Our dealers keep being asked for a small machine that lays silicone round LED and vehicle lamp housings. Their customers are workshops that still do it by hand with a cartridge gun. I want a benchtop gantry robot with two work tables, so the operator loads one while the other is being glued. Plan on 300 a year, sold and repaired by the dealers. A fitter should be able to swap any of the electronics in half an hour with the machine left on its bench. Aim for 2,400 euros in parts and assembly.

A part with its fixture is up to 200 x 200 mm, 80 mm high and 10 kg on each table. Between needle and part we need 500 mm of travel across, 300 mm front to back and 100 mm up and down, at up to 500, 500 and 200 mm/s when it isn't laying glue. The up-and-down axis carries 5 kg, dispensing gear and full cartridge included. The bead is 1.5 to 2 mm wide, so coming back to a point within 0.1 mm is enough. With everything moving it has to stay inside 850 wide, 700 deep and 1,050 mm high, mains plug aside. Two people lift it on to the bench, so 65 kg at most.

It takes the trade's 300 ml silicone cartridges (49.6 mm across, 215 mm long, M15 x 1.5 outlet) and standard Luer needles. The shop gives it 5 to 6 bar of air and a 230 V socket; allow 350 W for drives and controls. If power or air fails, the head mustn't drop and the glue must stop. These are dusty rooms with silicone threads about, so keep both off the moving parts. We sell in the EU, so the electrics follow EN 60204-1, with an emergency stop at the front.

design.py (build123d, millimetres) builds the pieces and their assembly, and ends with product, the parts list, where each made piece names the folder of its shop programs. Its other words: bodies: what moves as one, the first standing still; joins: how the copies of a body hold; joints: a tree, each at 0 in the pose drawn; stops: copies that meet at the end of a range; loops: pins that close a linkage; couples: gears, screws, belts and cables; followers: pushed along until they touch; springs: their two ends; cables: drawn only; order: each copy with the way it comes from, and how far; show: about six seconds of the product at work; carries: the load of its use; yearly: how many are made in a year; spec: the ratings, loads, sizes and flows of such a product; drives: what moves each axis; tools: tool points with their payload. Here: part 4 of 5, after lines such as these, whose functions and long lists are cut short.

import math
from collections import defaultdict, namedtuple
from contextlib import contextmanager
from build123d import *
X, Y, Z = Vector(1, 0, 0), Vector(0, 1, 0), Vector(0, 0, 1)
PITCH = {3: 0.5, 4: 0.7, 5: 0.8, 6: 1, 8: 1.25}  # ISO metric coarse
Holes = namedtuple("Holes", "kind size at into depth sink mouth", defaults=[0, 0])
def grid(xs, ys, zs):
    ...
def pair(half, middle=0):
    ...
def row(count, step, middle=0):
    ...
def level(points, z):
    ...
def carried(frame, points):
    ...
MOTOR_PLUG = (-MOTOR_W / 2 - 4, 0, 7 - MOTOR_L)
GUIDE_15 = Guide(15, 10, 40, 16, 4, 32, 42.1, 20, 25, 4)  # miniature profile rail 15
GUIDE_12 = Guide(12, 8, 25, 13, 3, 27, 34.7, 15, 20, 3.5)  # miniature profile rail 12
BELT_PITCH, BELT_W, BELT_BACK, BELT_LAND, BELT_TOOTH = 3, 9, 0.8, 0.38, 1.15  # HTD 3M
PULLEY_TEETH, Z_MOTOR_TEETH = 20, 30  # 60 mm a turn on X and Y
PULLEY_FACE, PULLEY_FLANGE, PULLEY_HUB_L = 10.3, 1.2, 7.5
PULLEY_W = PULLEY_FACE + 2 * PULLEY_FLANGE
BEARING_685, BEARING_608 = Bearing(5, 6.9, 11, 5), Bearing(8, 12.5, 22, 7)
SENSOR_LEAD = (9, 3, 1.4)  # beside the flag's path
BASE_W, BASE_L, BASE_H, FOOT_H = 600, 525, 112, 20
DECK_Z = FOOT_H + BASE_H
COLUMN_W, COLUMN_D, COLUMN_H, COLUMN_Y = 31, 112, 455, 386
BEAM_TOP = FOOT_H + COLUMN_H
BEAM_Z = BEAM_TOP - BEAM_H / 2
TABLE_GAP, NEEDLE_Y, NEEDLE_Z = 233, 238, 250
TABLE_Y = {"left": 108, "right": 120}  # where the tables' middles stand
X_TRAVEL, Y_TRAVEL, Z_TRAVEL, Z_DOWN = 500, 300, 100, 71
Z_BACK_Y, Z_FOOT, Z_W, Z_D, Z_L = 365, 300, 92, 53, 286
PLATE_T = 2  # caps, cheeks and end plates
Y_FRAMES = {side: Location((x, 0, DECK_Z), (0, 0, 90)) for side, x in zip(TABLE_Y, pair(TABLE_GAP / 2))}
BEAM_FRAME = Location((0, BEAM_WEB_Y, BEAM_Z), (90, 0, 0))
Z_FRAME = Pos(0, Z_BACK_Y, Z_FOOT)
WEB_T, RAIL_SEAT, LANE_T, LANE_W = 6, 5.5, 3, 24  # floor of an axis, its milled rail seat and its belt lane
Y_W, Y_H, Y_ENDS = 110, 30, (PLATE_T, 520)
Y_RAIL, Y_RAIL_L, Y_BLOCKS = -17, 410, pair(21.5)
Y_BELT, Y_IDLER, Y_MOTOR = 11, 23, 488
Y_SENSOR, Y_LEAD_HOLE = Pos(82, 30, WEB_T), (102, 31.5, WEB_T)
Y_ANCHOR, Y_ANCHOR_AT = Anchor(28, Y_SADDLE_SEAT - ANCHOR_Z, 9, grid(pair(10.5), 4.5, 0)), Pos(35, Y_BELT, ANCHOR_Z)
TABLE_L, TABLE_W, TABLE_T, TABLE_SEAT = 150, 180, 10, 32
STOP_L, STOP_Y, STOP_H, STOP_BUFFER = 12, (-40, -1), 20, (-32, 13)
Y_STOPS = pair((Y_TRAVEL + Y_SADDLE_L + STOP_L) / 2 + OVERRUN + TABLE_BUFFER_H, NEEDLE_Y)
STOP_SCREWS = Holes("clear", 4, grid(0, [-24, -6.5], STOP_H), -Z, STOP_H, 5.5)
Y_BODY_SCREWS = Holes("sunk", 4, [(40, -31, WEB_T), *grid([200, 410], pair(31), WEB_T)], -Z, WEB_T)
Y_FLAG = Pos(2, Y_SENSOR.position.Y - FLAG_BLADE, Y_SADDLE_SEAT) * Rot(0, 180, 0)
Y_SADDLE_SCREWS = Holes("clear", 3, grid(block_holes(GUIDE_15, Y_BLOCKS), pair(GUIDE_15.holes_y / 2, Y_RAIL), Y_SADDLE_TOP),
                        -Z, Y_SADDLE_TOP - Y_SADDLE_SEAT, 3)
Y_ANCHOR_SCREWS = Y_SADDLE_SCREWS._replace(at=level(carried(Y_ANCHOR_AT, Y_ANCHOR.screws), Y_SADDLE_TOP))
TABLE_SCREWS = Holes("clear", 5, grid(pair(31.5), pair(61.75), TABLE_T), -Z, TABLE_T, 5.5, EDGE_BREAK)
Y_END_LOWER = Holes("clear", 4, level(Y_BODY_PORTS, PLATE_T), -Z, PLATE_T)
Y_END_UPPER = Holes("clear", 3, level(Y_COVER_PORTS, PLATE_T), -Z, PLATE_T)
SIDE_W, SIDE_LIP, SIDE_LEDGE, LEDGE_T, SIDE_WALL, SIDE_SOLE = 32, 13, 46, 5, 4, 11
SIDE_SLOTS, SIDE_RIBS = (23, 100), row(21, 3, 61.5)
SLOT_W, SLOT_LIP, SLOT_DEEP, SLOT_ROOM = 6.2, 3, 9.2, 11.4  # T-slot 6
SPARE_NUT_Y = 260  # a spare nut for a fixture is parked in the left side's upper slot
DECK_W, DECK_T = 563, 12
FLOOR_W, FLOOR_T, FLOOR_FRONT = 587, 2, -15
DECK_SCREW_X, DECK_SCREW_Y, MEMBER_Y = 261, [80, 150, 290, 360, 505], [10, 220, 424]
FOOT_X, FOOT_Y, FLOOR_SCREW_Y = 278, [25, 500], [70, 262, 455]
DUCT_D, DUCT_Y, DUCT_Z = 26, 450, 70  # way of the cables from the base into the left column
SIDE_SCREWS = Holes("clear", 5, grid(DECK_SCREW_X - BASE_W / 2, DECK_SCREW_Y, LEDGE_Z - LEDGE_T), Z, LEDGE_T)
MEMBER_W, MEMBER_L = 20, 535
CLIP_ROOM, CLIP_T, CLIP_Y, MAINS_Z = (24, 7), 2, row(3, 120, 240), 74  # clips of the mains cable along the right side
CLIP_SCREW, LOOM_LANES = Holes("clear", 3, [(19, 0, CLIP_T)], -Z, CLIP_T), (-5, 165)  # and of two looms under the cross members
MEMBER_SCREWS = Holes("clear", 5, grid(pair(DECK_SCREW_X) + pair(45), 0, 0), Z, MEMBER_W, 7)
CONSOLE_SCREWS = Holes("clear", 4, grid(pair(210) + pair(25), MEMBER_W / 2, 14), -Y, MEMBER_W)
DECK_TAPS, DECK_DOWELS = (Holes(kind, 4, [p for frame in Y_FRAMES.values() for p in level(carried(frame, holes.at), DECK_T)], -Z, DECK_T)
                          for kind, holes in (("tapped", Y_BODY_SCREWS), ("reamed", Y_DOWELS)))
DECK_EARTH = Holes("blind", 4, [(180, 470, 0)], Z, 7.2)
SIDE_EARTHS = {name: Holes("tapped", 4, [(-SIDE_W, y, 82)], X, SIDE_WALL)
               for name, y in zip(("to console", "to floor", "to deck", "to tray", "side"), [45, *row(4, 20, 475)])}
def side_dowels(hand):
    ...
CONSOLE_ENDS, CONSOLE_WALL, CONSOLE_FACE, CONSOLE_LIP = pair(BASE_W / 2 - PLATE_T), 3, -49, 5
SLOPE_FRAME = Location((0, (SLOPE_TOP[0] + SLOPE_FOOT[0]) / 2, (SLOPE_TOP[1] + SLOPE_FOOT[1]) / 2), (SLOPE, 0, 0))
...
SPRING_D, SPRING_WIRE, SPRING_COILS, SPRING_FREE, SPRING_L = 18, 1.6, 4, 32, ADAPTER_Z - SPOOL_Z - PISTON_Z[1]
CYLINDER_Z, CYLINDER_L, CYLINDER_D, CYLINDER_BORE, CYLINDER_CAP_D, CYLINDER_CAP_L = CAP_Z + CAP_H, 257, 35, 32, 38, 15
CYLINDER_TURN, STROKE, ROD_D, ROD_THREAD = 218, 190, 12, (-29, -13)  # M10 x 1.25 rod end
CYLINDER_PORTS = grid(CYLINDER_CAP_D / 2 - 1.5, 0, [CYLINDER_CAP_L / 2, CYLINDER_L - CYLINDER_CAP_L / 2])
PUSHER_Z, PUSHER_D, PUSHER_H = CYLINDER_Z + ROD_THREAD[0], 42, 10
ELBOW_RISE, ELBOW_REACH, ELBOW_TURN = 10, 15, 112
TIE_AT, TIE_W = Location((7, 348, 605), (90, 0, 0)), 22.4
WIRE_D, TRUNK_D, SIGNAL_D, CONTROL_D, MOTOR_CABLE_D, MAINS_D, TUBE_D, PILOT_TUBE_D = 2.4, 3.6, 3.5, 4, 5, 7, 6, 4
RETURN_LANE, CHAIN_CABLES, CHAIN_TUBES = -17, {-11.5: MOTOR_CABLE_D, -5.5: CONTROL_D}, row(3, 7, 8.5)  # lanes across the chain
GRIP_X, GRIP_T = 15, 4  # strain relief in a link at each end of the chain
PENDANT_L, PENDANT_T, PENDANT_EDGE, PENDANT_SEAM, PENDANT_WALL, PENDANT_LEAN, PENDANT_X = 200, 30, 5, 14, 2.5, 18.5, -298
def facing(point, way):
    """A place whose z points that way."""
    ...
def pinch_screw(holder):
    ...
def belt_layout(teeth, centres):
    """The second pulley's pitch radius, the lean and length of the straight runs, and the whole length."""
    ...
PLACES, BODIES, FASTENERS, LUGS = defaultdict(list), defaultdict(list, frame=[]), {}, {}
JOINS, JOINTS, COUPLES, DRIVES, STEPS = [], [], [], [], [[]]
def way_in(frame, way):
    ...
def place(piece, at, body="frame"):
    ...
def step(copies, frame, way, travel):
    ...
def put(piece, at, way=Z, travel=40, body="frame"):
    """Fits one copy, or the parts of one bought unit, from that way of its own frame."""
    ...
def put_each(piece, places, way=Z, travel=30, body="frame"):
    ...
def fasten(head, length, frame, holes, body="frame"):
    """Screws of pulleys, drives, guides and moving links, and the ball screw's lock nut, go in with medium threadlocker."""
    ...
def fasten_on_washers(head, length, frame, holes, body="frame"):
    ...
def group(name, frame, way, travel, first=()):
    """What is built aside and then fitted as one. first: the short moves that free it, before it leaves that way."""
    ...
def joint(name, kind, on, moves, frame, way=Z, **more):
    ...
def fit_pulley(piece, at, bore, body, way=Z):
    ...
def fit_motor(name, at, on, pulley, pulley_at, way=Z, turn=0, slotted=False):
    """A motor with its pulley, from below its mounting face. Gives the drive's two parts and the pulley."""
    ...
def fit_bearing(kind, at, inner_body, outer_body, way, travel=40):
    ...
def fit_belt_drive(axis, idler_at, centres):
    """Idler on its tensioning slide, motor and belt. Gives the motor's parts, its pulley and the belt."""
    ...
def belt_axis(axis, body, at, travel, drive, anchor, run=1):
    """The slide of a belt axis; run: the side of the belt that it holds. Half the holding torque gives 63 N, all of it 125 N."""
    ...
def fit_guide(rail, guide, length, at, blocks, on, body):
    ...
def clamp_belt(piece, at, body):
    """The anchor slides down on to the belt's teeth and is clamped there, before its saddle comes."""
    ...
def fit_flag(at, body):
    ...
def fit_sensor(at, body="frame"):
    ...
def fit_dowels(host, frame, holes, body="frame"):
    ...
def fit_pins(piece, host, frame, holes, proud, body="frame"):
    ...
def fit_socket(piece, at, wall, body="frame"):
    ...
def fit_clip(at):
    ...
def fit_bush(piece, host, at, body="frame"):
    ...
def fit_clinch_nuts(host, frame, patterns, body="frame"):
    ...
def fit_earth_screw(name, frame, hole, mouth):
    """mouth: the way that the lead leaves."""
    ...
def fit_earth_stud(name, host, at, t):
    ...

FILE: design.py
def assemble_frame():
    deck_at = Pos(0, 0, DECK_Z - DECK_T)
    fit_dowels(put("Deck", deck_at), deck_at, DECK_DOWELS)
    for hand, piece in ((-1, "Left side"), (1, "Right side")):
        at = Pos(hand * BASE_W / 2, 0, FOOT_H)
        fit_pins("Dowel", put(piece, at, -Z), at, side_dowels(hand), COLUMN_WALL)
        fasten("Cap", 12, at, SIDE_SCREWS._replace(at=[(hand * x, y, z) for x, y, z in SIDE_SCREWS.at]))
    fit_bush("Duct bush", "Left side-1", facing((SIDE_W - BASE_W / 2, DUCT_Y, FOOT_H + DUCT_Z), -X))
    fit_earth_screw("deck", deck_at, DECK_EARTH, X)
    for name, hole in SIDE_EARTHS.items():
        fit_earth_screw(name, PLACES["Right side"][0], hole, -Z)
    for p in grid(BASE_W / 2 - SIDE_W, CLIP_Y, MAINS_Z):
        fit_clip(Plane(p, Z, -X).location)
    for y in MEMBER_Y:
        at = Pos(0, y, DECK_Z - DECK_T - MEMBER_W)
        put("Cross member", at, -Z, 110)
        fasten("Cap", 20, at, MEMBER_SCREWS)
    for p in grid(LOOM_LANES, MEMBER_Y[1:], DECK_Z - DECK_T - MEMBER_W):
        fit_clip(Plane(p, X, -Z).location)


def assemble_table_axis(side):
    frame, body, axis = Y_FRAMES[side], side + " table", "y " + side
    saddle_at = frame * Pos(TABLE_Y[side], 0, 0)
    with group(axis + " module", frame, Z, 80):
        fit_bush("Lead bush", put("Y body", frame), frame * Pos(*Y_LEAD_HOLE[:2]))
        fit_guide("Y rail", GUIDE_15, Y_RAIL_L, frame * Pos(NEEDLE_Y, Y_RAIL, RAIL_SEAT), [TABLE_Y[side] - NEEDLE_Y + x for x in Y_BLOCKS], "frame", body)
        for x, way in zip(Y_STOPS, (X, -X)):
            at = frame * Pos(x, 0, WEB_T)
            with group(f"{axis} stop at {x:g}", at, Z, 30):
                put("Stop block", at)
                put("Table buffer", at * facing((way.X * STOP_L / 2, *STOP_BUFFER), way))
            fasten("Cap", 20, at, STOP_SCREWS)
        fit_sensor(frame * Y_SENSOR)
        drive = fit_belt_drive(axis, frame * Pos(Y_IDLER, Y_BELT, 0), Y_MOTOR - Y_IDLER)
        anchor = clamp_belt("Y belt anchor", saddle_at * Y_ANCHOR_AT, body)
        with group(axis + " saddle", frame, Z, 40):
            put("Y saddle", saddle_at, body=body)
            fit_flag(saddle_at * Y_FLAG, body)
        fasten("Cap", 6, saddle_at, Y_SADDLE_SCREWS, body)
        fasten("Cap", 8, saddle_at, Y_ANCHOR_SCREWS, body)
    fasten("Countersunk", 14, frame, Y_BODY_SCREWS)
    ends = [frame * Plane((x, 0, 0), Y * way.X, way).location for x, way in zip(Y_ENDS, (-X, X))]
    for at in ends:
        put("Y end plate", at)
        fasten("Button", 10, at, Y_END_LOWER)
    put("Y cover", frame)
    for at in ends:
        fasten("Button", 10, at, Y_END_UPPER)
    put("Table", saddle_at * Pos(0, 0, TABLE_SEAT), body=body)
    fasten("Cap", 12, saddle_at * Pos(0, 0, TABLE_SEAT), TABLE_SCREWS, body)
    belt_axis(axis, body, saddle_at * Pos(0, Y_RAIL, RAIL_SEAT + GUIDE_15.height), pair(Y_TRAVEL / 2, NEEDLE_Y - TABLE_Y[side]), drive, anchor)


CONSOLE_FRAME = Pos(0, 0, FOOT_H)
BUTTONS_AT = [CONSOLE_FRAME * SLOPE_FRAME * Pos(x, 0, 0) for x in BUTTON_X]
STOP_AT = CONSOLE_FRAME * SLOPE_FRAME * Pos(STOP_X, 0, 0)
ROCKER_FRAME, SOCKET_FRAME = (CONSOLE_FRAME * Location(at, (90, 0, 0)) for at in (ROCKER_AT, SOCKET_AT))


def behind(at, wall):
    return at * Location((0, 0, -wall), (180, 0, 0))


def assemble_console():
    with group("console with controls", CONSOLE_FRAME, -Y, 40):
        console = put("Console", CONSOLE_FRAME)
        put_each("Button", BUTTONS_AT, travel=45)
        put(["Stop button", "Stop button head"], STOP_AT, travel=45)
        nuts = [place("Button nut", behind(at, CONSOLE_WALL)) for at in BUTTONS_AT] + [place("Stop button nut", behind(STOP_AT, CONSOLE_WALL))]
        STEPS[-1].append({"put": nuts, "path": [way_in(STOP_AT, Z * -38), [0, 50, 0]]})
        JOINS.append([put(["Mains switch", "Mains switch rocker"], ROCKER_FRAME), console, "snap"])
        put(["Pendant socket", "Pendant socket insert"], SOCKET_FRAME)
        put_each("Jack screw", [SOCKET_FRAME * Pos(x, 0, 1) for x in SOCKET_SCREWS])
        boot = place("Switch boot", ROCKER_FRAME)
        STEPS[-1].append({"put": [boot], "path": [[0, 12.3, 0], [100, 0, 0]]})
        JOINS.append([boot, "Mains switch-1", "press"])
        fit_earth_screw("console", CONSOLE_FRAME, CONSOLE_EARTH, Z)
        for x, hand in ((-BASE_W / 2, -1), (CONSOLE_ENDS[1], 1)):
            at = CONSOLE_FRAME * Plane.YZ.offset(x).location
            put("Console cheek", at, Z * hand)
            fasten("Button", 8, at, CHEEK_SCREWS if hand > 0 else CHEEK_SCREWS._replace(at=level(CHEEK_SCREWS.at, 0), into=Z))
    fasten("Cap", 25, PLACES["Cross member"][0], CONSOLE_SCREWS)


FAN_FRAME = behind(REAR_FRAME * Pos(FAN_AT), 0)
TRAY_SOCKETS_AT = [TRAY_FRAME * SOCKET_BRACKET_AT * facing(p, Y) for p in TRAY_SOCKETS.at]


def in_slot(hand, y, z):
    return Plane((hand * (BASE_W / 2 - SLOT_LIP), y, FOOT_H + z), Y, X * hand).location


def assemble_floor():
    floor_at = Pos(0, 0, FOOT_H)
    with group("floor with posts", floor_at, -Z, 30):
        floor = put("Floor", floor_at)
        posts = put_each("Tray standoff", [floor_at * Pos(p) for p in FLOOR_STANDOFFS.at], -Z)
        JOINS.extend([post, floor, "press"] for post in posts)  # like every clinch part it holds by the sheet that flows into its groove
        fit_earth_stud("floor", floor, floor_at * Location(FLOOR_EARTH.at[0], (0, 0, -90)), FLOOR_T)
    fasten("Button", 8, floor_at, FLOOR_SCREWS)
    put_each("Foot", [Pos(p) for p in grid(pair(FOOT_X), FOOT_Y, FOOT_H)], -Z)
    spare_at = in_slot(-1, SPARE_NUT_Y, SIDE_SLOTS[1])
    put("Slot nut", spare_at, X, BASE_L - SPARE_NUT_Y + 20)
    fasten("Set", 8, spare_at, Holes("tapped", 6, [(0, 0, SLOT_LIP - SLOT_DEEP + 8)], -Z, 8))
    for y in COLUMN_BOLT_Y:
        put_each("Slot nut", [in_slot(hand, COLUMN_Y + y, z) for hand in (-1, 1) for z in SIDE_SLOTS], X, 130)


def assemble_electrics():
    with group("electrics tray", TRAY_FRAME, Y, TRAY.width, (Y * KEYHOLE_SLIDE, Z * 4)):
        tray = put("Tray", TRAY_FRAME)
        fit_clinch_nuts(tray, TRAY_FRAME, TRAY_NUTS)
        for name, at in TRAY_EARTHS.items():
            fit_earth_stud(name, tray, TRAY_FRAME * at, TRAY.t)
        put(["Power supply", "Supply terminals"], TRAY_FRAME * SUPPLY_AT)
        fasten("Button", 5, TRAY_FRAME, SUPPLY_SCREWS)  # the supply allows 3 mm of screw
        for at in DRIVERS_AT.values():
            put("Stepper driver", TRAY_FRAME * at)
            fasten("Button", 8, TRAY_FRAME * at, DRIVER_SCREWS)
        for piece, (at, feet) in {**FLANGED, "Socket bracket": (SOCKET_BRACKET_AT, SOCKET_BRACKET_SCREWS)}.items():
            put(piece, TRAY_FRAME * at)
            fasten("Button", 6, TRAY_FRAME * at, feet)
        for at in TRAY_SOCKETS_AT:
            fit_socket("Motor socket", at, SOCKET_BRACKET.t)
        put_each("Board pillar", [TRAY_FRAME * BOARD_AT * Pos(p) for p in level(BOARD_SCREWS.at, -BOARD_LIFT)])
        put("Motion board", TRAY_FRAME * BOARD_AT)
        fasten("Button", 6, TRAY_FRAME * BOARD_AT, BOARD_SCREWS)
    STEPS[-1].append({"put": [place("Motor plug", at) for at in TRAY_SOCKETS_AT], "path": [[0, 12, 0], [0, 0, 15], [0, 70, 0]]})
    with group("rear panel with fan", REAR_FRAME, Z, 50):
        panel = put("Rear panel", REAR_FRAME)
        JOINS.append([put("Mains inlet", REAR_FRAME * Pos(INLET_AT)), panel, "snap"])
        for name, (x, y, _) in zip(("to inlet", "to side"), REAR_EARTH.at):
            fit_earth_stud(name, panel, REAR_FRAME * Location((x, y, REAR_T), (180, 0, 0)), REAR_T)
        put(["Fan", "Fan rotor"], FAN_FRAME)
        fasten("Button", 35, REAR_FRAME, FAN_SCREWS)
        put_each("Locking nut M4", [FAN_FRAME * Pos(p) for p in level(FAN_HOLES, FAN_T)])
        put("Air filter", REAR_FRAME * Pos(AIR_FILTER_AT))
        fasten("Button", 8, REAR_FRAME, AIR_FILTER_SCREWS)
    fasten("Button", 10, REAR_FRAME, REAR_SCREWS)
    fasten("Button", 6, REAR_FRAME, TRAY_SCREWS)


def fit_column(hand, piece):
    """It comes from the side on to its dowels."""
    at = COLUMN_FRAMES[hand]
    with group(piece.lower() + " with buffers", at, X * hand, 30):
        put(piece, at)
        put_each("Buffer", [at * facing(p, X * -hand) for p in COLUMN_BUFFERS])
        if hand < 0:
            fit_sensor(at * X_SENSOR)
            put("Window grommet", at * Plane(COLUMN_WINDOW.at[0], Z, -X).location, -Z, 10)
    for length, screws in zip((12, 10), column_screws(hand)[1:]):
        fasten("Cap", length, at, screws)


def assemble_bridge():
    with group("beam with left column", Pos(), -X, 30):
        beam = put("Beam", BEAM_FRAME)
        for holes in BEAM_DOWELS:
            fit_pins("Dowel", beam, BEAM_FRAME, holes, COLUMN_WALL)
        for y in X_RAILS:
            fit_guide("X rail", GUIDE_12, X_RAIL_L, BEAM_FRAME * Pos(0, y, RAIL_SEAT), [], "frame", "carriage")
        drive = fit_belt_drive("x", BEAM_FRAME * Pos(X_IDLER, 0, 0), X_MOTOR - X_IDLER)
        anchor = clamp_belt("X belt anchor", BEAM_FRAME * X_ANCHOR_AT, "carriage")
        with group("x carriage", BEAM_FRAME, -X, 360):
            put("X saddle", BEAM_FRAME, body="carriage")
            fit_flag(BEAM_FRAME * X_FLAG, "carriage")
            put_each("X guide block", [BEAM_FRAME * Pos(p) for p in grid(X_BLOCKS, X_RAILS, RAIL_SEAT)], -Z, body="carriage")
            for screws in (X_INNER_SCREWS, X_OUTER_SCREWS):
                fasten("Cap", 10, BEAM_FRAME, screws, "carriage")
        fasten("Cap", 8, BEAM_FRAME, X_ANCHOR_SCREWS, "carriage")
        fit_bush("Outlet bush", put("Beam back", BEAM_FRAME, -Z, 70), facing((OUTLET_X, OUTLET_Y, BEAM_TOP), -Z))
        for screws in SEAM_SCREWS:
            fasten("Countersunk", 8, BEAM_FRAME, screws)
        fit_column(-1, "Left column")
    fit_column(1, "Right column")
    for hand, at in COLUMN_FRAMES.items():
        fasten("Cap", 12, at, column_screws(hand)[0])
        top = at * Pos(0, 0, COLUMN_H)
        put("Column cap", top if hand > 0 else top * Location((0, 0, PLATE_T), (0, 180, 0)), Z * hand)
        fasten("Button", 8, top, COLUMN_CAP_SCREWS._replace(at=[(hand * x, y, z) for x, y, z in COLUMN_CAP_SCREWS.at]))
    put("X cover", BEAM_FRAME * Pos(0, 0, COLUMN_FACE))
    fasten("Button", 14, BEAM_FRAME * Pos(0, 0, COLUMN_FACE), X_COVER_SCREWS)
    belt_axis("x", "carriage", BEAM_FRAME * Pos(0, 0, X_SADDLE_SEAT), pair(X_TRAVEL / 2), drive, anchor, -1)


SCREW_FRAME = Z_FRAME * Pos(SCREW_X, SCREW_Y, 0)
Z_MOTOR_FRAME = Z_FRAME * Pos(Z_MOTOR_X, Z_MOTOR_Y, MOUNT_Z)
Z_CENTRES = Z_BELT_LINE.length
CARRIAGE_SOCKETS_AT = [Z_FRAME * MOTOR_COVER_FRAME * facing(p, -Z) for p in CARRIAGE_SOCKETS.at]


def assemble_z_unit():
    on, saddle_at = "carriage", Z_FRAME * Pos(0, 0, Z_SADDLE_Z)
    lower_at, upper_at = SCREW_FRAME * Pos(0, 0, LOWER_Z), SCREW_FRAME * Pos(0, 0, UPPER_Z)
    heading = math.degrees(math.atan2(Z_BELT_LINE.Y, Z_BELT_LINE.X))
    radius, lean, run, _ = belt_layout(Z_MOTOR_TEETH, Z_CENTRES)
    mesh = heading + 90 + math.degrees(lean)  # both pulleys stand with their grooves on the belt's teeth
    screw_at, hub_down = SCREW_FRAME * Rot(0, 0, mesh), Location((0, 0, Z_PULLEY_Z + PULLEY_W + PULLEY_HUB_L), (180, 0, 0))
    fit_dowels("X saddle-1", BEAM_FRAME, X_DOWELS, on)
    fit_bush("Lead bush", put("Z body", Z_FRAME, -Y, body=on), Z_FRAME * facing(Z_LEAD_HOLE, -Y), on)
    fasten("Button", 14, Z_FRAME, Z_BODY_SCREWS, on)
    rail_at = Z_FRAME * Plane((Z_RAIL, -RAIL_SEAT, Z_RAIL_MIDDLE), Z, -Y).location
    fit_guide("Z rail", GUIDE_15, Z_RAIL_L, rail_at, [Z_SADDLE_Z - Z_RAIL_MIDDLE + z for z in Z_BLOCKS], on, "head")
    with group("z spindle", Z_FRAME, -Y, 70):
        put("Z saddle", saddle_at, body="head")
        fit_flag(saddle_at * Z_FLAG, "head")
        nut_at = SCREW_FRAME * Pos(0, 0, Z_SADDLE_Z + NUT_Z)
        ball_screw = [place("Ball screw", screw_at, "z screw"), place("Ball nut", nut_at, "head")]
        step(ball_screw, Z_FRAME, -Z, 170)
        fasten("Cap", 16, nut_at, NUT_SCREWS, "head")
        with group("fixed bearing", upper_at, Z, 50):
            put("Upper bearing block", upper_at, body=on)
            for k in range(2):
                fit_bearing("Fixed bearing", SCREW_FRAME * Pos(0, 0, SCREW_SEATS[1] + k * BEARING_608.width), "z screw", on, Z)
            put("Bearing retainer", upper_at * Pos(0, 0, UPPER_H + BEARING_NIP), body=on)
            fasten("Button", 8, upper_at * Pos(0, 0, UPPER_H + BEARING_NIP), RETAINER_SCREWS, on)
            put("Buffer", upper_at * facing(UPPER_BUFFER, -Z), body=on)
            fit_sensor(upper_at * Z_SENSOR, on)
        put("Lock nut M8", upper_at * Pos(0, 0, UPPER_H + BEARING_NIP), body="z screw")
        pulley = fit_pulley("Screw pulley", screw_at * hub_down, SCREW_END_D, "z screw", -Z)
        put("Lower bearing block", lower_at, -Z, body=on)
        put("Buffer", lower_at * Pos(LOWER_BUFFER), travel=15, body=on)
        inner, outer = fit_bearing("Floating bearing", SCREW_FRAME * Pos(0, 0, SCREW_SEATS[0] - BEARING_608.width), "z screw", on, -Z)
        JOINS.append([inner, ball_screw[0], "press"])
        step([place("Brake", lower_at, on), place("Brake disc", screw_at * Pos(0, 0, LOWER_Z), "z screw")], Z_FRAME, -Z, 20)
        fasten("Cap", 30, lower_at, BRAKE_SCREWS, on)
    fasten("Cap", 20, saddle_at, Z_SADDLE_SCREWS, "head")
    fasten("Button", 10, Z_FRAME, Z_BLOCK_SCREWS, on)  # each block is tightened with the nut run up to it, which lines the screw up with the rail
    with group("z motor on its mount", Z_FRAME, Z, 100):
        put("Z motor mount", Z_FRAME * Pos(0, 0, MOUNT_Z), body=on)
        motor, wheel = fit_motor("z motor", Z_MOTOR_FRAME, on, "Z motor pulley", Pos(0, 0, -MOUNT_Z) * hub_down, -Z,
                                 mesh + math.degrees(run / radius), slotted=True)
    fasten("Button", 12, Z_FRAME, MOUNT_SCREWS, on)
    belt = place("Z belt", SCREW_FRAME * Location((0, 0, Z_PULLEY_Z + PULLEY_HUB_L + (PULLEY_W - BELT_W) / 2), (0, 0, heading)), on)
    STEPS[-1].append({"put": [belt], "in_place": "wound"})  # an endless belt, looped over its pulleys while they are slack
    cover_at = Z_FRAME * MOTOR_COVER_FRAME
    with group("z motor cover with nuts", cover_at, -Z, 70):
        fit_clinch_nuts(put("Z motor cover", cover_at, body=on), cover_at, [MOTOR_COVER_NUTS], on)
        for piece, at in zip(("Motor socket", "Carriage socket"), CARRIAGE_SOCKETS_AT):
            fit_socket(piece, at, MOTOR_COVER.t, on)
    fasten("Button", 8, cover_at, MOTOR_COVER_SCREWS, on)
    for piece, at in zip(("Motor plug", "Carriage plug"), CARRIAGE_SOCKETS_AT):
        put(piece, at, body=on)
    bracket_at = Z_FRAME * CHAIN_BRACKET_FRAME
    with group("chain bracket with nuts", bracket_at, Z, 40):
        fit_clinch_nuts(put("Chain bracket", bracket_at, body=on), bracket_at, [CHAIN_BRACKET_NUTS], on)
    fasten("Button", 5, bracket_at, CHAIN_BRACKET_SCREWS, on)  # they end with their nuts, which leaves the Z motor room to slide
    for piece, at in (("Z bottom cap", Z_FRAME * Rot(0, 180, 0)), ("Z top cap", Z_FRAME * Pos(0, 0, Z_L))):
        with group(piece.lower() + " with bar", at, Z, 30):
            put(piece, at, body=on)
            put("Z cover bar", at, -Z, body=on)
            fasten("Button", 8, at, Z_CAP_SCREWS._replace(at=Z_CAP_SCREWS.at[len(Z_PORTS):]), on)
        fasten("Button", 8, at, Z_CAP_SCREWS._replace(at=Z_CAP_SCREWS.at[:len(Z_PORTS)]), on)
    front_at = Z_FRAME * Plane((0, Z_COVER_Y, 0), Z, -Y).location
    put("Z cover", front_at, body=on)
    fasten("Button", 10, front_at, Z_COVER_SCREWS, on)
    joint("z", "slide", on, "head", saddle_at * Pos(Z_RAIL, Z_SADDLE_SEAT, 0), range=[-Z_DOWN, Z_TRAVEL - Z_DOWN])
    joint("z screw", "hinge", on, "z screw", upper_at)
    COUPLES.append({"follows": "z screw", "drive": "z", "ratio": -360 / SCREW_LEAD, "between": ball_screw, "unit": True})
    COUPLES.append({"follows": "z motor", "drive": "z screw", "between": [wheel, pulley], "belt": belt})
    # A third of the holding torque at 800 rpm, on 15 mm a motor turn at 90%, gives 150 N
    DRIVES.append({"joint": "z", "by": motor, "rated": 150, "peak": 400, "speed": 200, "brake": True})


def on_needle_axis(z, turn=0):
    return Location((0, NEEDLE_Y, z), (0, 0, turn))


ELBOWS_AT = [on_needle_axis(VALVE_Z) * Location((x, y + VALVE_PORTS.sink, z), (90, 0, ELBOW_TURN)) for x, y, z in VALVE_PORTS.at]


def in_groove(foot, groove):
    _, z, width = groove
    return on_needle_axis(foot + z + width / 2)


def fit_stem_seals(foot, lip_groove, ring_groove, to_glue):
    put("Glue seal", in_groove(foot, lip_groove) * facing((0, 0, 0), to_glue), -Z, 60, "head")
    put("Stem seal", in_groove(foot, ring_groove), -to_glue, 60, "head")

def assemble_head():
    on, bracket_at = "head", Location((0, BRACKET_Y, BRACKET_Z), (90, 0, 0))
    shelf_at, collar_at = on_needle_axis(BRACKET_Z), on_needle_axis(BRACKET_Z + BRACKET_L - HOLDER_T)
    with group("tool plate with pins", TOOL_FRAME, Z, 40):
        fit_pins("Guide pin", put("Tool plate", TOOL_FRAME, body=on), TOOL_FRAME, GUIDE_PINS, GUIDE_PIN_OUT, on)
    fasten("Button", 12, TOOL_FRAME, TOOL_SCREWS, on)
    for piece, (at, lug) in TUBE_HOLDERS.items():
        put(piece, at, -Y, body=on)
        fasten("Button", 8, at, lug, on)
    with group("bracket with holders", bracket_at, Z, 30):
        put("Head bracket", bracket_at, body=on)
        shelf, collar = put("Valve shelf", shelf_at, -Y, body=on), put("Barrel collar", collar_at, -Y, body=on)
        fasten("Countersunk", 12, bracket_at, BRACKET_SCREWS, on)
    fasten_on_washers("Hex", 12, bracket_at, Holes("clear", 5, grid(0, [z - BRACKET_Z for z in BRACKET_SCREW_Z], BRACKET_T), -Z, BRACKET_T), on)
    with group("glue valve", shelf_at, Z, 180):
        valve = put("Valve body", on_needle_axis(VALVE_Z), body=on)
        with group("seat with seal", shelf_at, -Z, 40):
            seat = put("Valve seat", on_needle_axis(SEAT_Z), body=on)
            put("Seat seal", on_needle_axis(VALVE_Z + GLAND_W / 2), body=on)
        fit_stem_seals(VALVE_Z, *BODY_GLANDS, -Z)
        with group("spool with seal", shelf_at, Z, 90):
            spool = put("Valve spool", on_needle_axis(SPOOL_Z), body="spool")
            put("Piston seal", in_groove(SPOOL_Z, PISTON_GROOVE), body="spool")
        put("Valve spring", on_needle_axis(ADAPTER_Z - SPRING_L), body=on)
        with group("adapter with seals", shelf_at, Z, 40):
            put("Cartridge adapter", on_needle_axis(ADAPTER_Z), body=on)
            put("Adapter seal", on_needle_axis(VALVE_Z + VALVE_H - GLAND_W / 2), -Z, body=on)
            fit_stem_seals(ADAPTER_Z, *ADAPTER_GLANDS[::-1], Z)
            put("Bleed seal", on_needle_axis(ADAPTER_Z) * facing(BLEED.at[0], -Y), body=on)
            fasten("Button", 6, on_needle_axis(ADAPTER_Z) * Pos(0, -BLEED_SEAL_T), BLEED, on)
        put("Cartridge seal", on_needle_axis(ADAPTER_Z + ADAPTER_SEAT), body=on)
        cup = put("Barrel cup", on_needle_axis(CUP_Z), body=on)
    fasten("Cap", 14, shelf_at, pinch_screw(SHELF), on)
    fasten("Cap", 14, collar_at, pinch_screw(COLLAR), on)
    JOINS.extend([[shelf, valve, "clamp"], [collar, cup, "clamp"]])
    for at in ELBOWS_AT:
        put("Valve elbow", at, body=on)
    needle = [place("Needle hub", on_needle_axis(SEAT_Z), on), place("Needle", on_needle_axis(NEEDLE_Z), on)]
    step(needle, shelf_at, -Z, 15)
    JOINS.append([needle[0], seat, "press"])  # wedged on the Luer taper, and locked there by the nut
    put("Needle nut", on_needle_axis(SEAT_Z + HUB_FLANGE - LOCK_LIP), -Z, 50, on)
    put("Barrel", on_needle_axis(BARREL_Z), body=on)
    step([place("Cartridge", on_needle_axis(CUP_Z + CUP_FLOOR), on), place("Cartridge piston", on_needle_axis(PUSHER_Z - 0.2), "cartridge piston")],
         shelf_at, Z, 220)
    cylinder_at = on_needle_axis(CYLINDER_Z, CYLINDER_TURN)
    with group("cap with cylinder", shelf_at, Z, 50):
        put("Barrel cap", on_needle_axis(CAP_Z), body=on)
        cylinder = [place(piece, cylinder_at, on) for piece in ("Cylinder nose", "Cylinder tail", "Cylinder tube")]
        cylinder.append(place("Cylinder rod", cylinder_at, "plunger"))
        step(cylinder, cylinder_at, Z, 40)
        put("Rod nut", on_needle_axis(PUSHER_Z + PUSHER_H), -Z, body="plunger")
        put("Pusher", on_needle_axis(PUSHER_Z), -Z, body="plunger")
        for port in CYLINDER_PORTS:
            fitting = put(["Cylinder fitting", "Cylinder fitting collar"], cylinder_at * facing(port, X), body=on)
            JOINS.append([fitting.replace("fitting", "fitting collar"), fitting, "press"])  # the release collar comes captive in the fitting
    STEPS[-1].append({"put": [place("Tube tie", TIE_AT, "carriage")], "in_place": "tied"})
    joint("plunger", "slide", on, "plunger", cylinder_at, -Z, range=[0, STROKE])
    joint("cartridge piston", "slide", on, "cartridge piston", on_needle_axis(PUSHER_Z), -Z, range=[0, STROKE])
    joint("valve", "slide", on, "spool", on_needle_axis(SPOOL_Z + 57), range=[0, VALVE_LIFT])
    # The plunger is rated at 4.2 bar and peaks at 6. The valve works on line air of 5 to 6 bar, of which its seals take 25 N
    DRIVES.append({"joint": "plunger", "by": cylinder[2:], "rated": 335, "peak": 480, "speed": 20})
    DRIVES.append({"joint": "valve", "by": [valve, spool], "rated": 90, "peak": 115, "speed": 50})


def chain_pins(x):
    """The chain's pins (x, z) with the carriage at x: along the beam, round the bend and back."""
    def on_track(s, bend):
        turn = min(max((s - bend) / CHAIN_R, 0), math.pi)
        return min(s, bend) + CHAIN_R * math.sin(turn) - max(s - bend - math.pi * CHAIN_R, 0), CHAIN_Z + CHAIN_R * (1 - math.cos(turn))

    bend = 180 + x / 2
    for _ in range(8):
        s, pins = CHAIN_START, [(CHAIN_START, CHAIN_Z)]
        while len(pins) <= CHAIN_LINKS:
            for _ in range(6):
                s += CHAIN_PITCH - math.dist(on_track(s, bend), pins[-1])
            pins.append(on_track(s, bend))
        bend += (CHAIN_END + x - pins[-2][0]) / 2
    return pins


def chain_headings(x):
    pins = chain_pins(x)
    return [math.degrees(math.atan2(abs(b[1] - a[1]), b[0] - a[0])) for a, b in zip(pins, pins[1:])]


def chain_bends(x):
    headings = chain_headings(x)
    return {f"chain {k}": headings[k] - headings[k - 1] for k in range(CHAIN_STILL, CHAIN_LINKS - 1)}


LINKS_AT = [Location((x, CHAIN_Y, z), (0, -heading, 0)) for (x, z), heading in zip(chain_pins(0), chain_headings(0))]
LINK_BODIES = ["frame"] * CHAIN_STILL + [f"link {k}" for k in range(CHAIN_STILL, CHAIN_LINKS - 1)] + ["carriage"]


def assemble_chain():
    pieces = ["Chain fixed end"] + ["Chain link"] * (CHAIN_LINKS - 2) + ["Chain moving end"]
    for k, (piece, at, body) in enumerate(zip(pieces, LINKS_AT, LINK_BODIES)):
        link = place(piece, at, body)
        STEPS[-1].append({"put": [link], "in_place": "opened"})  # its side plates spring over the last link's pins
        if k in (1, CHAIN_LINKS - 1):
            JOINS.append([put("Cable grip", at * Pos(GRIP_X, 0, 0), X, 20, body), link, "press"])
    for k, wall, length in ((0, -1, 8), (-1, 1, 6)):
        fasten("Button", length, LINKS_AT[k], Holes("clear", 3, level(CHAIN_HOLES, wall * (CHAIN_H / 2 - CHAIN_WALL)), Z * wall, CHAIN_WALL), LINK_BODIES[k])
    for k, (name, bend) in enumerate(chain_bends(0).items(), CHAIN_STILL):
        joint(name, "hinge", LINK_BODIES[k - 1], LINK_BODIES[k], LINKS_AT[k], -Y, range=[-bend, 30 - bend], limp=True)


GAUGE_FRAME, THROTTLE_FRAME, REGULATOR_FRAME = (Location(p, (90, 0, 0)) for p in carried(AIR_BOX_FRAME, [GAUGE_AT, THROTTLE_AT, REGULATOR_AT]))
OUTLETS_AT = [Pos(p) for p in carried(AIR_BOX_FRAME, BULKHEADS_AT)]
AIR_SOCKET_FRAME = AIR_BOX_FRAME * facing(AIR_SOCKET_AT, Y)
AIR_INLET_FRAME, AIR_RETURN_FRAME = (AIR_BOX_FRAME * facing(p, X) for p in (AIR_INLET_AT, AIR_RETURN_AT))


def assemble_air_box():
    with group("air plate with nuts", AIR_PLATE_FRAME, Z, 40):
        fit_clinch_nuts(put("Air plate", AIR_PLATE_FRAME), AIR_PLATE_FRAME, AIR_PLATE_NUTS)
    fasten("Button", 6, AIR_PLATE_FRAME, AIR_PLATE_SCREWS)
    with group("air box with controls", AIR_BOX_FRAME, -Z, 80):
        box = put("Air box", AIR_BOX_FRAME)
        JOINS.extend([stud, box, "press"] for stud in put_each("Clinch stud M3", [AIR_BOX_FRAME * Pos(p) for p in AIR_BOX_STUDS.at], -Z))
        for at in (*OUTLETS_AT, AIR_INLET_FRAME):
            fit_socket("Bulkhead union", at, AIR_BOX.t)
        fit_socket("Return union", AIR_RETURN_FRAME, AIR_BOX.t)
        fit_socket("Valve socket", AIR_SOCKET_FRAME, AIR_BOX.t)
        gauge = put(["Gauge", "Gauge dial", "Gauge pointer"], GAUGE_FRAME)
        JOINS.extend([part, gauge, "press"] for part in ("Gauge dial-1", "Gauge pointer-1"))  # both come fitted on the gauge's own movement
        put("Gauge ring", behind(GAUGE_FRAME, AIR_BOX.t), travel=28)
        for piece, at in (("Throttle", THROTTLE_FRAME), ("Regulator", REGULATOR_FRAME)):
            STEPS[-1].append({"put": [place(piece, at * Pos(0, 0, -AIR_BOX.t))], "path": [[0, 43, 0], [70, 0, 0]]})
            put(piece + " nut", at, travel=50)
        for piece, (at, feet) in AIR_UNITS.items():
            put(piece, AIR_BOX_FRAME * at, travel=70)
            put_each("Locking nut M3", [AIR_BOX_FRAME * at * Pos(p) for p in feet.at], travel=70)
    for screws in AIR_BOX_SCREWS:
        fasten("Button", 6, AIR_BOX_FRAME, screws)
    put("Valve plug", AIR_SOCKET_FRAME)


def stand_pendant():
    """It stands on its rounded lower edge and leans its upper one on the left column, in the head's way: it is taken off before a run."""
    lean = math.radians(PENDANT_LEAN)
    heel = (PENDANT_X, COLUMN_Y - PENDANT_EDGE - (PENDANT_L - 2 * PENDANT_EDGE) * math.sin(lean), DECK_Z + PENDANT_EDGE)
    at = Location(heel, (90 - PENDANT_LEAN, 0, 0)) * Pos(0, -PENDANT_EDGE, -PENDANT_EDGE)
    put(["Pendant back", "Pendant front", "Pendant keypad", "Pendant display", "Pendant plug", "Pendant loop"], at, travel=100, body="pendant")
    joint("pendant", "slide", "frame", "pendant", at, range=[0, 200], loose=True)


assemble_frame()
assemble_table_axis("left")
assemble_table_axis("right")
assemble_console()
assemble_floor()
assemble_bridge()
assemble_z_unit()
assemble_chain()
assemble_electrics()
assemble_air_box()
assemble_head()
stand_pendant()


# ================================================================ cables and air tubes
CABLES = []
MAINS_X, LOOM_Z = (v - CLIP_T - CLIP_ROOM[1] / 2 for v in (BASE_W / 2 - SIDE_W, DECK_Z - DECK_T - MEMBER_W))
BEND = 3.05  # in diameters
TWIN_D, TWIN_GAP = 1.3, Vector(0.5, 0.55, 0.6)
EARTH, AIR_BLUE, AIR_CLEAR = "#9ccb2c", "#1f86e8", "#dfe3ea"
COLUMN_LANES = (-313.5, -320, -324.5)  # x inside the left column
SOCKET_TAIL, PLUG_NECK, PLUG_R = (0, 0, -14), (0, 0, 14), 6
SLACK = (500, 570)  # between these heights the valve's tubes hang free
LOOP_X, LOOP_Z = -17.5, 484  # middle of the loop in which the cylinder's tubes hang; it rolls by half of the Z stroke
DUCT_LEVEL, CHAIN_MOUTH = FOOT_H + DUCT_Z, (CHAIN_END - CHAIN_PITCH, CHAIN_Y, CHAIN_Z + 2 * CHAIN_R)


def spot(frame, point):
    return (frame * Pos(*point)).position


def moved(point, x=None, y=None, z=None):
    return Vector(*(old if new is None else new for old, new in zip(point, (x, y, z))))


def walk(start, *moves):
    """Corners from a start; a move is a point, or the coordinates that change."""
    corners = [Vector(start)]
    for move in moves:
        corners.append(moved(corners[-1], **move) if isinstance(move, dict) else Vector(move))
    return corners


def rounded_route(body, corners, radius):
    """Points and headings along a line with round corners. Corners that share a short leg bend tighter."""
    legs = [b - a for a, b in zip(corners, corners[1:])]
    ways = [leg.normalized() for leg in legs]
    wanted = [0, *(radius * math.tan(math.radians(a.get_angle(b)) / 2) for a, b in zip(ways, ways[1:])), 0]
    share = [min(1, leg.length / (a + b or 1)) for leg, a, b in zip(legs, wanted, wanted[1:])]
    points = [(corners[0], ways[0])]
    for k in range(1, len(legs)):
        back = wanted[k] * min(share[k - 1:k + 1])
        points += [(corners[k] - ways[k - 1] * back, ways[k - 1]), (corners[k] + ways[k] * back, ways[k])]
    points = [p for p, q in zip(points, points[1:] + [(corners[-1], 0)]) if (q[0] - p[0]).length > 0.5] + [(corners[-1], ways[-1])]
    return [[body, [round(v, 2) for v in p], [round(v, 4) for v in way]] for p, way in points]


def lay(d, colour, *routes):
    CABLES.append({"d": d, "finish": colour + " plastic", "through": [point for route in routes for point in route]})


def wire(d, colour, *path):
    lay(d, colour, rounded_route("frame", walk(*path), BEND * d))


def twin(colours, *path):
    """Both leads of a part, side by side."""
    for hand, colour in zip((-1, 1), colours):
        wire(TWIN_D, colour, *(corner + TWIN_GAP * hand for corner in walk(*path)))


def through_chain(lane):
    links = [1, *range(CHAIN_STILL - 1, CHAIN_LINKS)]
    return [[LINK_BODIES[k], list(spot(LINKS_AT[k], (CHAIN_PITCH / 2, lane - CHAIN_Y, 0))), way_in(LINKS_AT[k], X)] for k in links]


def board_plug(name):
    return spot(TRAY_FRAME * BOARD_AT, (*BOARD_PLUGS[name], BOARD_T))


def driver_plug(name, plug):
    return spot(TRAY_FRAME * DRIVERS_AT[name], DRIVER_PLUGS[plug])


def down_to(terminal):
    return {"x": terminal.X, "y": terminal.Y}, terminal


def terminals(at, points):
    return [spot(TRAY_FRAME * at, p) for p in points]


def plug_side(at, way):
    """Where the cable leaves an angled plug."""
    return spot(at, PLUG_NECK) + way * PLUG_R


def wire_mains():
    """Four cores in one sheath run to the rocker and back; two more in a sheath join filter and supply."""
    supply, mains_filter = terminals(SUPPLY_AT, SUPPLY_TERMINALS), terminals(FILTER_AT, FILTER.terminals)
    *poles, earth = (spot(REAR_FRAME * Pos(INLET_AT), p) for p in INLET_PINS)
    end, link = Vector(255, 392, MAINS_Z), [Vector(245, y, 70) for y in (395, 135)]
    wire(MAINS_D, "grey", spot(ROCKER_FRAME, ROCKER_TABS[1]) - Y * 4, {"z": MAINS_Z}, {"y": 30}, {"x": MAINS_X, "y": 90},
         {"y": 372}, end - Y * 6, end)
    wire(MAINS_D, "grey", *link)
    for k, colour in enumerate(("brown", "blue")):
        core = X * (1.2 - 2.4 * k)
        wire(WIRE_D, colour, end + core + Z * 1.2, {"y": 398}, moved(poles[k], y=450), poles[k])
        wire(WIRE_D, colour, end + core - Z * 1.2, {"y": 402}, *down_to(mains_filter[2 + k]))
        wire(WIRE_D, colour, link[0] + core, {"y": 401}, *down_to(mains_filter[k]))
        wire(WIRE_D, colour, link[1] + core, {"y": 122 + 6 * k}, *down_to(supply[k]))
    lug = {name: spot(at, LUG_MOUTH) for name, at in LUGS.items()}
    wire(WIRE_D, EARTH, earth, {"y": 486}, {"x": 194}, moved(lug["to inlet"], z=80), lug["to inlet"])
    wire(WIRE_D, EARTH, lug["side"], {"z": 62}, *down_to(lug["to side"]))
    wire(WIRE_D, EARTH, lug["to tray"], {"z": 50}, lug["tray"] + X * 16, lug["tray"])
    wire(WIRE_D, EARTH, lug["to deck"], {"z": 80}, {"x": 250}, moved(lug["deck"], x=240), lug["deck"])
    wire(WIRE_D, EARTH, lug["to floor"], {"z": 26}, moved(lug["floor"], x=262), lug["floor"])
    wire(WIRE_D, EARTH, lug["to console"], {"z": 62}, *down_to(lug["console"]))
    for k, (name, way) in enumerate((("to supply", Y), ("to minus", -Y)), 2):
        wire(WIRE_D, EARTH, lug[name], lug[name] + way * 15, {"z": 60}, *down_to(supply[k]))


def wire_power():
    supply, relay, strip = terminals(SUPPLY_AT, SUPPLY_TERMINALS), terminals(RELAY_AT, RELAY.terminals), terminals(STRIP_AT, STRIP.terminals)
    plus, minus, switched, fed = strip[::2], strip[1::2], relay[:4], relay[4:8]
    for colour, source, bar, height in (("black", supply[5], minus, 72), ("red", supply[8], plus, 68)):
        wire(TRUNK_D, colour, source, {"z": height}, {"x": bar[0].X}, *down_to(bar[0]))
    for k, terminal in enumerate(reversed(fed)):
        wire(WIRE_D, "red", plus[2 + k], {"z": 68 + k}, *down_to(terminal))
    wire(WIRE_D, "black", minus[5], {"z": 73}, *down_to(switched[3]))
    for k, name in enumerate(DRIVERS_AT):
        plug = driver_plug(name, "power")
        wire(WIRE_D, "red", plug + X * 2.5, {"y": 309}, {"z": 78 + 2.5 * (k % 2)}, *down_to(switched[1 - k // 2]))
        wire(WIRE_D, "black", plug - X * 2.5, {"y": 313}, {"z": 67}, *down_to(minus[4 - k]))
    wire(WIRE_D, "orange", switched[2], {"z": 75.5}, (80, 440, 72), *down_to(board_plug("stop")))
    for k, (colour, bar) in enumerate((("black", minus), ("red", plus))):
        wire(WIRE_D, colour, bar[6], {"z": 60 + 3 * k}, (70, 474, 60 + 3 * k), *down_to(board_plug("supply") + Y * (2 - 4 * k)))


def wire_drivers():
    for name in DRIVERS_AT:
        wire(SIGNAL_D, "grey", driver_plug(name, "signal"), {"y": 312}, {"y": 335, "z": 61}, *down_to(board_plug(name + " driver")))
    for name, at in zip(("z", "x"), TRAY_SOCKETS_AT):
        tail = spot(at, SOCKET_TAIL)
        wire(MOTOR_CABLE_D, "black", driver_plug(name, "motor"), {"y": 325}, moved(tail, y=420), tail)
    for k, side in enumerate(Y_FRAMES):
        plug = spot(PLACES["Motor"][k], MOTOR_PLUG)
        wire(MOTOR_CABLE_D, "black", driver_plug(side, "motor"), {"y": 319}, {"z": 85}, (plug.X, 380, 85), plug - Y * 20, plug)


def wire_base():
    """The console's and the tables' leads run in clips under the cross members to the tray's rear end."""
    lanes = dict(zip(("button 4", "button 2", "button 1", "pendant", "right home", "left home"), row(6, 3.8, LOOM_LANES[0])))

    def from_console(at, y):
        return spot(at, (0, 0, -BUTTON_DEPTH)), spot(at, (0, 0, -45)), {"y": 4}, {"y": y, "z": 90}

    fronts = {"button 4": from_console(BUTTONS_AT[3], 40), "button 2": from_console(BUTTONS_AT[1], 50), "button 1": from_console(BUTTONS_AT[0], 62),
              "pendant": (spot(SOCKET_FRAME, (0, 0, -9)), {"y": -22}, {"z": 64}, {"y": 20}, {"y": 75, "z": 84})}
    for k, side in enumerate(Y_FRAMES):
        sensor = spot(Y_FRAMES[side] * Y_SENSOR, SENSOR_LEAD)
        fronts[side + " home"] = (sensor, {"y": sensor.Y + 4, "z": sensor.Z + 1.6}, {"y": Y_LEAD_HOLE[0] + 1.6}, {"z": 104 - 5 * k})
    for name, x in lanes.items():
        plug, is_sensor = board_plug(name), name.endswith("home")
        wire(WIRE_D if is_sensor else SIGNAL_D, "black" if is_sensor else "grey", *fronts[name], {"x": x}, {"y": 170, "z": LOOM_Z},
             {"y": plug.Y if is_sensor else 445}, *down_to(plug))
    sockets = terminals(RELAY_AT, RELAY.terminals[8:])
    for at, d, colour, socket in zip((STOP_AT, BUTTONS_AT[2]), (CONTROL_D, SIGNAL_D), ("yellow", "grey"), sockets):
        wire(d, colour, *from_console(at, 0)[:2], {"y": 60}, (socket.X, 150, LOOM_Z), *down_to(socket))
    twin(("red", "black"), spot(FAN_FRAME, (FAN_W / 2, 0, 5)), {"x": board_plug("fan").X}, *down_to(board_plug("fan")))


def wire_bridge():
    """Through the left side's duct and up the column into the beam; from its outlet through the chain to the motor box's sockets."""
    z_plug, x_plug = (plug_side(at, Z) for at in TRAY_SOCKETS_AT)
    plug = spot(PLACES["Motor"][2], MOTOR_PLUG)
    wire(MOTOR_CABLE_D, "black", x_plug, {"z": DUCT_LEVEL}, {"y": DUCT_Y - 0.5}, {"x": COLUMN_LANES[1]}, {"z": 416}, {"x": -270}, (-180, plug.Y, plug.Z), plug)
    sensor = spot(COLUMN_FRAMES[-1] * X_SENSOR, SENSOR_LEAD)
    wire(WIRE_D, "black", board_plug("x home"), {"z": 82}, (-60, 440, 82), (-120, 442, DUCT_LEVEL + 6), {"x": -240, "y": DUCT_Y - 4.5},
         {"x": COLUMN_LANES[0]}, {"z": BEAM_Z + 10.5}, {"x": sensor.X + 1.2}, {"y": sensor.Y + 8}, sensor)
    wire(SIGNAL_D, "black", board_plug("valves"), {"z": 72}, {"x": -160, "y": 440}, (-240, DUCT_Y + 4, DUCT_LEVEL - 7), {"x": COLUMN_LANES[2]},
         {"z": 120}, {"y": 459, "z": 160}, {"z": 439}, {"x": -294}, {"y": OUTLET_Y + 7, "x": -288}, {"z": 493}, spot(AIR_SOCKET_FRAME, (5.3, 2.9, 14)))
    fork = Vector(-175, 447, DUCT_LEVEL + 6)
    wire(WIRE_D, "black", board_plug("brake"), {"z": 70}, (-92, 448, fork.Z), fork + (15, 1, 0), fork + Y)
    wire(WIRE_D, "black", board_plug("z home"), {"z": 86}, (-60, 444, 86), (-110, 446, fork.Z), fork - Y)
    motor_at, signal_at = CARRIAGE_SOCKETS_AT
    motor_plug, signal_plug = plug_side(motor_at, -X), plug_side(signal_at, Z)
    runs = [([z_plug, {"z": DUCT_LEVEL}, {"y": DUCT_Y + 5}, {"x": COLUMN_LANES[1]}, {"z": 433}, {"x": -287, "y": OUTLET_Y - 6.5}],
             [{"x": -56}, moved(motor_plug, x=-56), motor_plug]),
            ([fork, {"x": -190}, {"x": -240, "y": DUCT_Y + 6}, {"x": COLUMN_LANES[0]}, {"z": 380}, {"y": 460, "z": 400}, {"z": 425},
              {"x": -292}, {"x": -281, "y": OUTLET_Y + 3}],
             [{"x": 5}, *down_to(signal_plug)])]
    for (lane, d), (base, head) in zip(CHAIN_CABLES.items(), runs):
        lane += CHAIN_Y
        fixed = walk(*base, {"z": CHAIN_Z}, {"x": CHAIN_START + 8, "y": lane}, {"x": CHAIN_START + CHAIN_PITCH})
        loop = walk(moved(CHAIN_MOUTH, y=lane), *head)
        lay(d, "black", rounded_route("frame", fixed, BEND * d), through_chain(lane), rounded_route("carriage", loop, BEND * d))


def wire_carriage():
    motor_tail, signal_tail = (spot(at, SOCKET_TAIL) for at in CARRIAGE_SOCKETS_AT)
    motor, sensor = spot(Z_MOTOR_FRAME, MOTOR_PLUG), spot(SCREW_FRAME * Pos(0, 0, UPPER_Z) * Z_SENSOR, SENSOR_LEAD)
    brake, hole = spot(SCREW_FRAME * Location((0, 0, LOWER_Z), (0, 0, 165)), (BRAKE_D / 2, 0, -16)), spot(Z_FRAME, Z_LEAD_HOLE)
    for d, path in ((SIGNAL_D, [motor_tail, {"y": motor.Y}, motor]),
                    (WIRE_D, [signal_tail - X * 1.5, {"y": 405}, hole + (-1.5, 12, -1.5), {"y": 350}, {"z": 328}, brake]),
                    (WIRE_D, [signal_tail + X * 1.5, {"y": 405}, hole + (1.5, 14, 1.5), {"y": 312}, {"x": sensor.X + 1, "z": sensor.Z + 8},
                              *down_to(sensor)])):
        lay(d, "black", rounded_route("carriage", walk(*path), BEND * d))


def pipe_air_box():
    """Line air goes from the manifold to the dose valve, and by the regulator to the gauge and the feed valve."""
    manifold = [spot(AIR_BOX_FRAME * MANIFOLD_AT, p) for p in MANIFOLD_PORTS]
    feed, dose = ([spot(AIR_BOX_FRAME * at, p) for p in SOLENOID_PORTS] for at in SOLENOIDS_AT)
    regulator, throttle = ([spot(PLACES[name][0], p) for p in ports] for name, ports in (("Regulator", REGULATOR_PORTS), ("Throttle", THROTTLE_PORTS)))
    inlet, back, *outlets = (spot(at, (0, 0, -BULKHEAD_ENDS[0])) for at in (AIR_INLET_FRAME, AIR_RETURN_FRAME, *OUTLETS_AT))
    gauge, supply = spot(GAUGE_FRAME, GAUGE_PORT), spot(REAR_FRAME * Pos(AIR_FILTER_AT), AIR_FILTER_PORT)
    for path in ([inlet, {"y": manifold[2].Y}, manifold[2]],
                 [manifold[1], {"x": regulator[0].X}, {"z": regulator[0].Z}, regulator[0]],
                 [manifold[0], {"x": -344}, moved(dose[1], x=-344), dose[1]],
                 [regulator[1], {"y": 462}, moved(feed[1], x=-350), feed[1]],
                 [regulator[2], {"y": 438}, moved(gauge, y=438), gauge],
                 [feed[0], {"x": throttle[0].X}, throttle[0] + Y * 10, throttle[0]],
                 [throttle[1], {"y": 423}, (-385, 430, 415), outlets[0] - Z * 18, outlets[0]],
                 [feed[2], {"x": back.X}, {"z": back.Z}, back],
                 [dose[0], {"x": -361}, (-366, 461, 405), outlets[1] - Z * 30, outlets[1]],
                 [dose[2], {"x": outlets[2].X}, outlets[2]]):
        wire(PILOT_TUBE_D, AIR_BLUE, *path)
    lay(TUBE_D, "black", rounded_route("frame", walk(spot(AIR_INLET_FRAME, (0, 0, 0)), {"y": 522}, (-341, 513, 262), (-341, 513, 150),
                                                     (-312, 536, 45), {"x": -274, "y": supply.Y}, {"z": supply.Z}, supply + X * 10), 20))
    socket = spot(AIR_SOCKET_FRAME, SOCKET_TAIL)
    for hand, at in zip((-1, 1), SOLENOIDS_AT):
        coil = spot(AIR_BOX_FRAME * at, SOLENOID_LEAD)
        wire(SIGNAL_D, "black", socket + Y * (2 * hand), {"z": 452}, {"x": -339, "z": 430}, moved(coil, x=-339), coil)


def over_z_unit(lane, x, tie):
    return rounded_route("carriage", walk(moved(CHAIN_MOUTH, y=lane), {"x": x}, (x + 3, 430, 606), tie + Y * 30, tie), 24)


def hanging_loop(tie, end, d):
    """Down the front of the Z unit, round a half circle and up into its holder on the tool plate."""
    radius = end.X - LOOP_X
    drop = walk(tie, {"y": 338}, (tie.X - 22, 300 - 0.4 * tie.X, 594), (LOOP_X - radius, 283, 574), {"z": 545})
    turn = walk((LOOP_X - radius, 283, LOOP_Z + 1), {"z": LOOP_Z - radius}, *down_to(end))
    return rounded_route("carriage", drop, BEND * d)[1:] + rounded_route("head", turn, radius)


def pipe_head():
    """By the chain and over the Z unit: the cylinder's feed, the tubes that open and shut the valve, and the cylinder's return."""
    reducer, clip = (at.position for at, _ in TUBE_HOLDERS.values())
    for k, (outlet, colour, crest) in enumerate(zip(OUTLETS_AT, (AIR_BLUE, AIR_BLUE, AIR_CLEAR), (562, 552, 546))):
        lane, tie = CHAIN_Y + CHAIN_TUBES[k], spot(TIE_AT, (TUBE_D * (1 - k) - PILOT_TUBE_D / 2, 0, 0))
        fixed = walk(outlet.position, {"z": crest - 20}, (-324 + 3 * k, lane + 26 - 10 * k, crest),
                     (CHAIN_START + 16, lane, CHAIN_Z + 1), {"x": CHAIN_START + 26})
        if k:
            elbow = ELBOWS_AT[k - 1] * Pos(0, 0, ELBOW_RISE)
            hang = [(-40 - 5 * k, 220 - 11 * k, 588), (-52 + 16 * k, 171 - 11 * k, 490), spot(elbow, (76 - 20 * k, 0, 0)), spot(elbow, (ELBOW_REACH - 2, 0, 0))]
            loop = rounded_route("carriage", walk(tie, {"y": 330}, {"x": -27 - 8 * k, "y": 280 + 3 * k}, *hang), 90)[1:]
            loop = [["head" if p[2] < SLACK[0] else body, p, way] for body, p, way in loop if not SLACK[0] < p[2] < SLACK[1]]
        else:
            loop = hanging_loop(tie, reducer + Z * 14, TUBE_D)
        lay(TUBE_D, colour, rounded_route("frame", fixed, 40), through_chain(lane), over_z_unit(lane, -8 - 7.5 * k, tie), loop)
    # Two thin clear tubes climb behind the barrel to the cylinder; they are pulled from its fittings to change the cartridge
    (lower, upper), behind_cap, bend = PLACES["Cylinder fitting"], NEEDLE_Y + CAP_D / 2 + 3, BEND * PILOT_TUBE_D
    feed = walk(reducer + Z * 18, {"z": 555}, (2, behind_cap, 585), {"z": CYLINDER_Z + 10}, {"y": behind_cap - 10, "z": 680}, {"z": 805},
                (-22, NEEDLE_Y + 14, 835), spot(upper, (0, 0, 28)) - Z * 22, spot(upper, (0, 0, 28)), upper.position)
    lay(PILOT_TUBE_D, AIR_CLEAR, rounded_route("head", feed, bend))
    lane, tie = CHAIN_Y + RETURN_LANE, spot(TIE_AT, (1.5 * TUBE_D, 0, 0))
    fixed = walk(AIR_RETURN_FRAME.position, {"y": 511}, (-330, 511, CHAIN_Z - 1), (-315, lane, CHAIN_Z), {"x": CHAIN_START + 26})
    back = walk(clip, {"z": 540}, (-2.5, behind_cap, 585), {"z": lower.position.Z}, (-46, NEEDLE_Y + 8, lower.position.Z),
                spot(lower, (0, 0, 37)), lower.position)
    lay(PILOT_TUBE_D, AIR_CLEAR, rounded_route("frame", fixed, bend), through_chain(lane), over_z_unit(lane, 2, tie),
        hanging_loop(tie, clip, PILOT_TUBE_D), rounded_route("head", back, bend)[1:])


wire_mains()
wire_power()
wire_drivers()
wire_base()
wire_bridge()
wire_carriage()
pipe_air_box()
pipe_head()

# ================================================================ the robot at work
def glue_cycle():
    """Each table comes in, gets a rectangular bead and goes out again. The chain rolls with the carriage."""
    show, rest, at = [], chain_bends(0), {"x": 0, "y left": 0, "y right": 0, "z": 0}

    def go(seconds, **goal):
        goal = {name.replace("_", " "): value for name, value in goal.items()}
        count, start = max(math.ceil(abs(goal.get("x", at["x"]) - at["x"]) / 6), 1), dict(at)
        for k in range(1, count + 1):
            move = {name: start.get(name, 0) + (value - start.get(name, 0)) * k / count for name, value in goal.items()}
            at.update(move)
            if "x" in goal:
                move.update({name: bend - rest[name] for name, bend in chain_bends(at["x"]).items()})
            show.append({"move": move, "seconds": seconds / count, "steady": count > 1})

    # At 2.8 bar the needle passes at most 16 to 32 mm3 a second of paste of 100 to 50 Pa s: a 1.6 mm bead at 8 to 16 mm a second.
    feed = 2 * (60 + 100) * (NEEDLE_BORE / CARTRIDGE_BORE) ** 2
    middle = {side: NEEDLE_Y - y for side, y in TABLE_Y.items()}
    for dose, (side, other, hand) in enumerate((("left", "right", -1), ("right", "left", 1)), 1):
        x, y = hand * TABLE_GAP / 2, "y_" + side
        go(0.7, x=x - 30, **{y: middle[side] + 50, "y_" + other: 0})
        go(0.4, z=2 - Z_DOWN)
        go(0.1, valve=VALVE_LIFT)
        go(0.25, x=x + 30)
        go(0.4, plunger=feed * (dose - 0.5), **{y: middle[side] - 50})
        go(0.25, x=x - 30)
        go(0.4, plunger=feed * dose, **{y: middle[side] + 50})
        go(0.1, valve=0)
        go(0.4, z=0)
    go(0.6, x=0, y_right=0)
    return show


# ================================================================ parts list
def thread(male, d, pitch, start, end):
    start, end = ((0, 0, p) if isinstance(p, (int, float)) else p for p in (start, end))
    return {"male": male, "d": d, "pitch": pitch, "from": list(start), "to": list(end)}


def tapped(holes):
    return [thread(False, holes.size, PITCH[holes.size], p, Vector(p) + holes.into * holes.depth) for p in holes.at]


def hub_threads(pulley):
    return [thread(False, 4, PITCH[4], *[way * (d / 2) + Z * (PULLEY_W + PULLEY_HUB_L / 2) for d in (pulley.bore, pulley.hub)]) for way in (X, Y)]


def made(material, finish, *names):
    return {name: {"folder": name.lower().replace(" ", "_"), "material": material, "finish": finish, **({"threads": THREADS[name]} if name in THREADS else {})}
            for name in names}


def is_bright(screw):
    return screw in ("Cap screw M5x12", "Cap screw M4x14", "Countersunk screw M3x8") or screw.startswith(("Button", "Hex")) and screw != "Button screw M3x10"


def bought(name, material, finish, grams, threads=None, **more):
    return {"bought": name, "material": material, "finish": finish, "grams": grams, **({"threads": threads} if threads else {}), **more}


THREADS = {
    "Barrel": [thread(True, *CUP_BAND[:2], 0, CUP_BAND.length), thread(True, *CAP_BAND[:2], BARREL_L, BARREL_L - CAP_BAND.length)],
    "Barrel cap": [thread(False, *CAP_BAND[:2], *CAP_THREAD), thread(False, NOSE_D, 2, CAP_H, CAP_ROOF)],
    "Barrel cup": [thread(False, *CUP_BAND[:2], CUP_H, CUP_SEAT + 3), thread(False, SPIGOT_D, 1.5, 0, CUP_FLOOR)],
    "Cartridge adapter": [thread(True, VALVE_THREAD, 1, 0, ADAPTER_GROOVES[0][1]), thread(True, SPIGOT_D, 1.5, ADAPTER_H, sum(ADAPTER_GROOVES[1][1:])),
                          thread(False, NIPPLE_D, 1.5, ADAPTER_H, ADAPTER_SEAT + 3)],
    "Valve body": [thread(False, VALVE_THREAD, 1, VALVE_H - GLAND_W, RELIEF_END), thread(False, SEAT_THREAD, 1, GLAND_W, SEAT_END)],
    "Valve seat": [thread(True, SEAT_THREAD, 1, SEAT_H, sum(SEAT_GROOVES[0][1:])), thread(True, SEAT_THREAD, 1, LUER_L, SEAT_GROOVES[1][1])],
    "Needle nut": [thread(False, SEAT_THREAD, 1, LOCK_H, LOCK_THREAD)],
    "Pusher": [thread(False, 10, 1.25, 0, PUSHER_H)],
}
SILVER, WHITE, BLUE, BLACK = "aluminium", "#f1f1ec paint", "#0a62c0 anodised aluminium", "black plastic"
MOTOR = "hybrid stepper motor NEMA 23 with plug, 56 long, 2.8 A, 1.2 N m, D shaft 8"
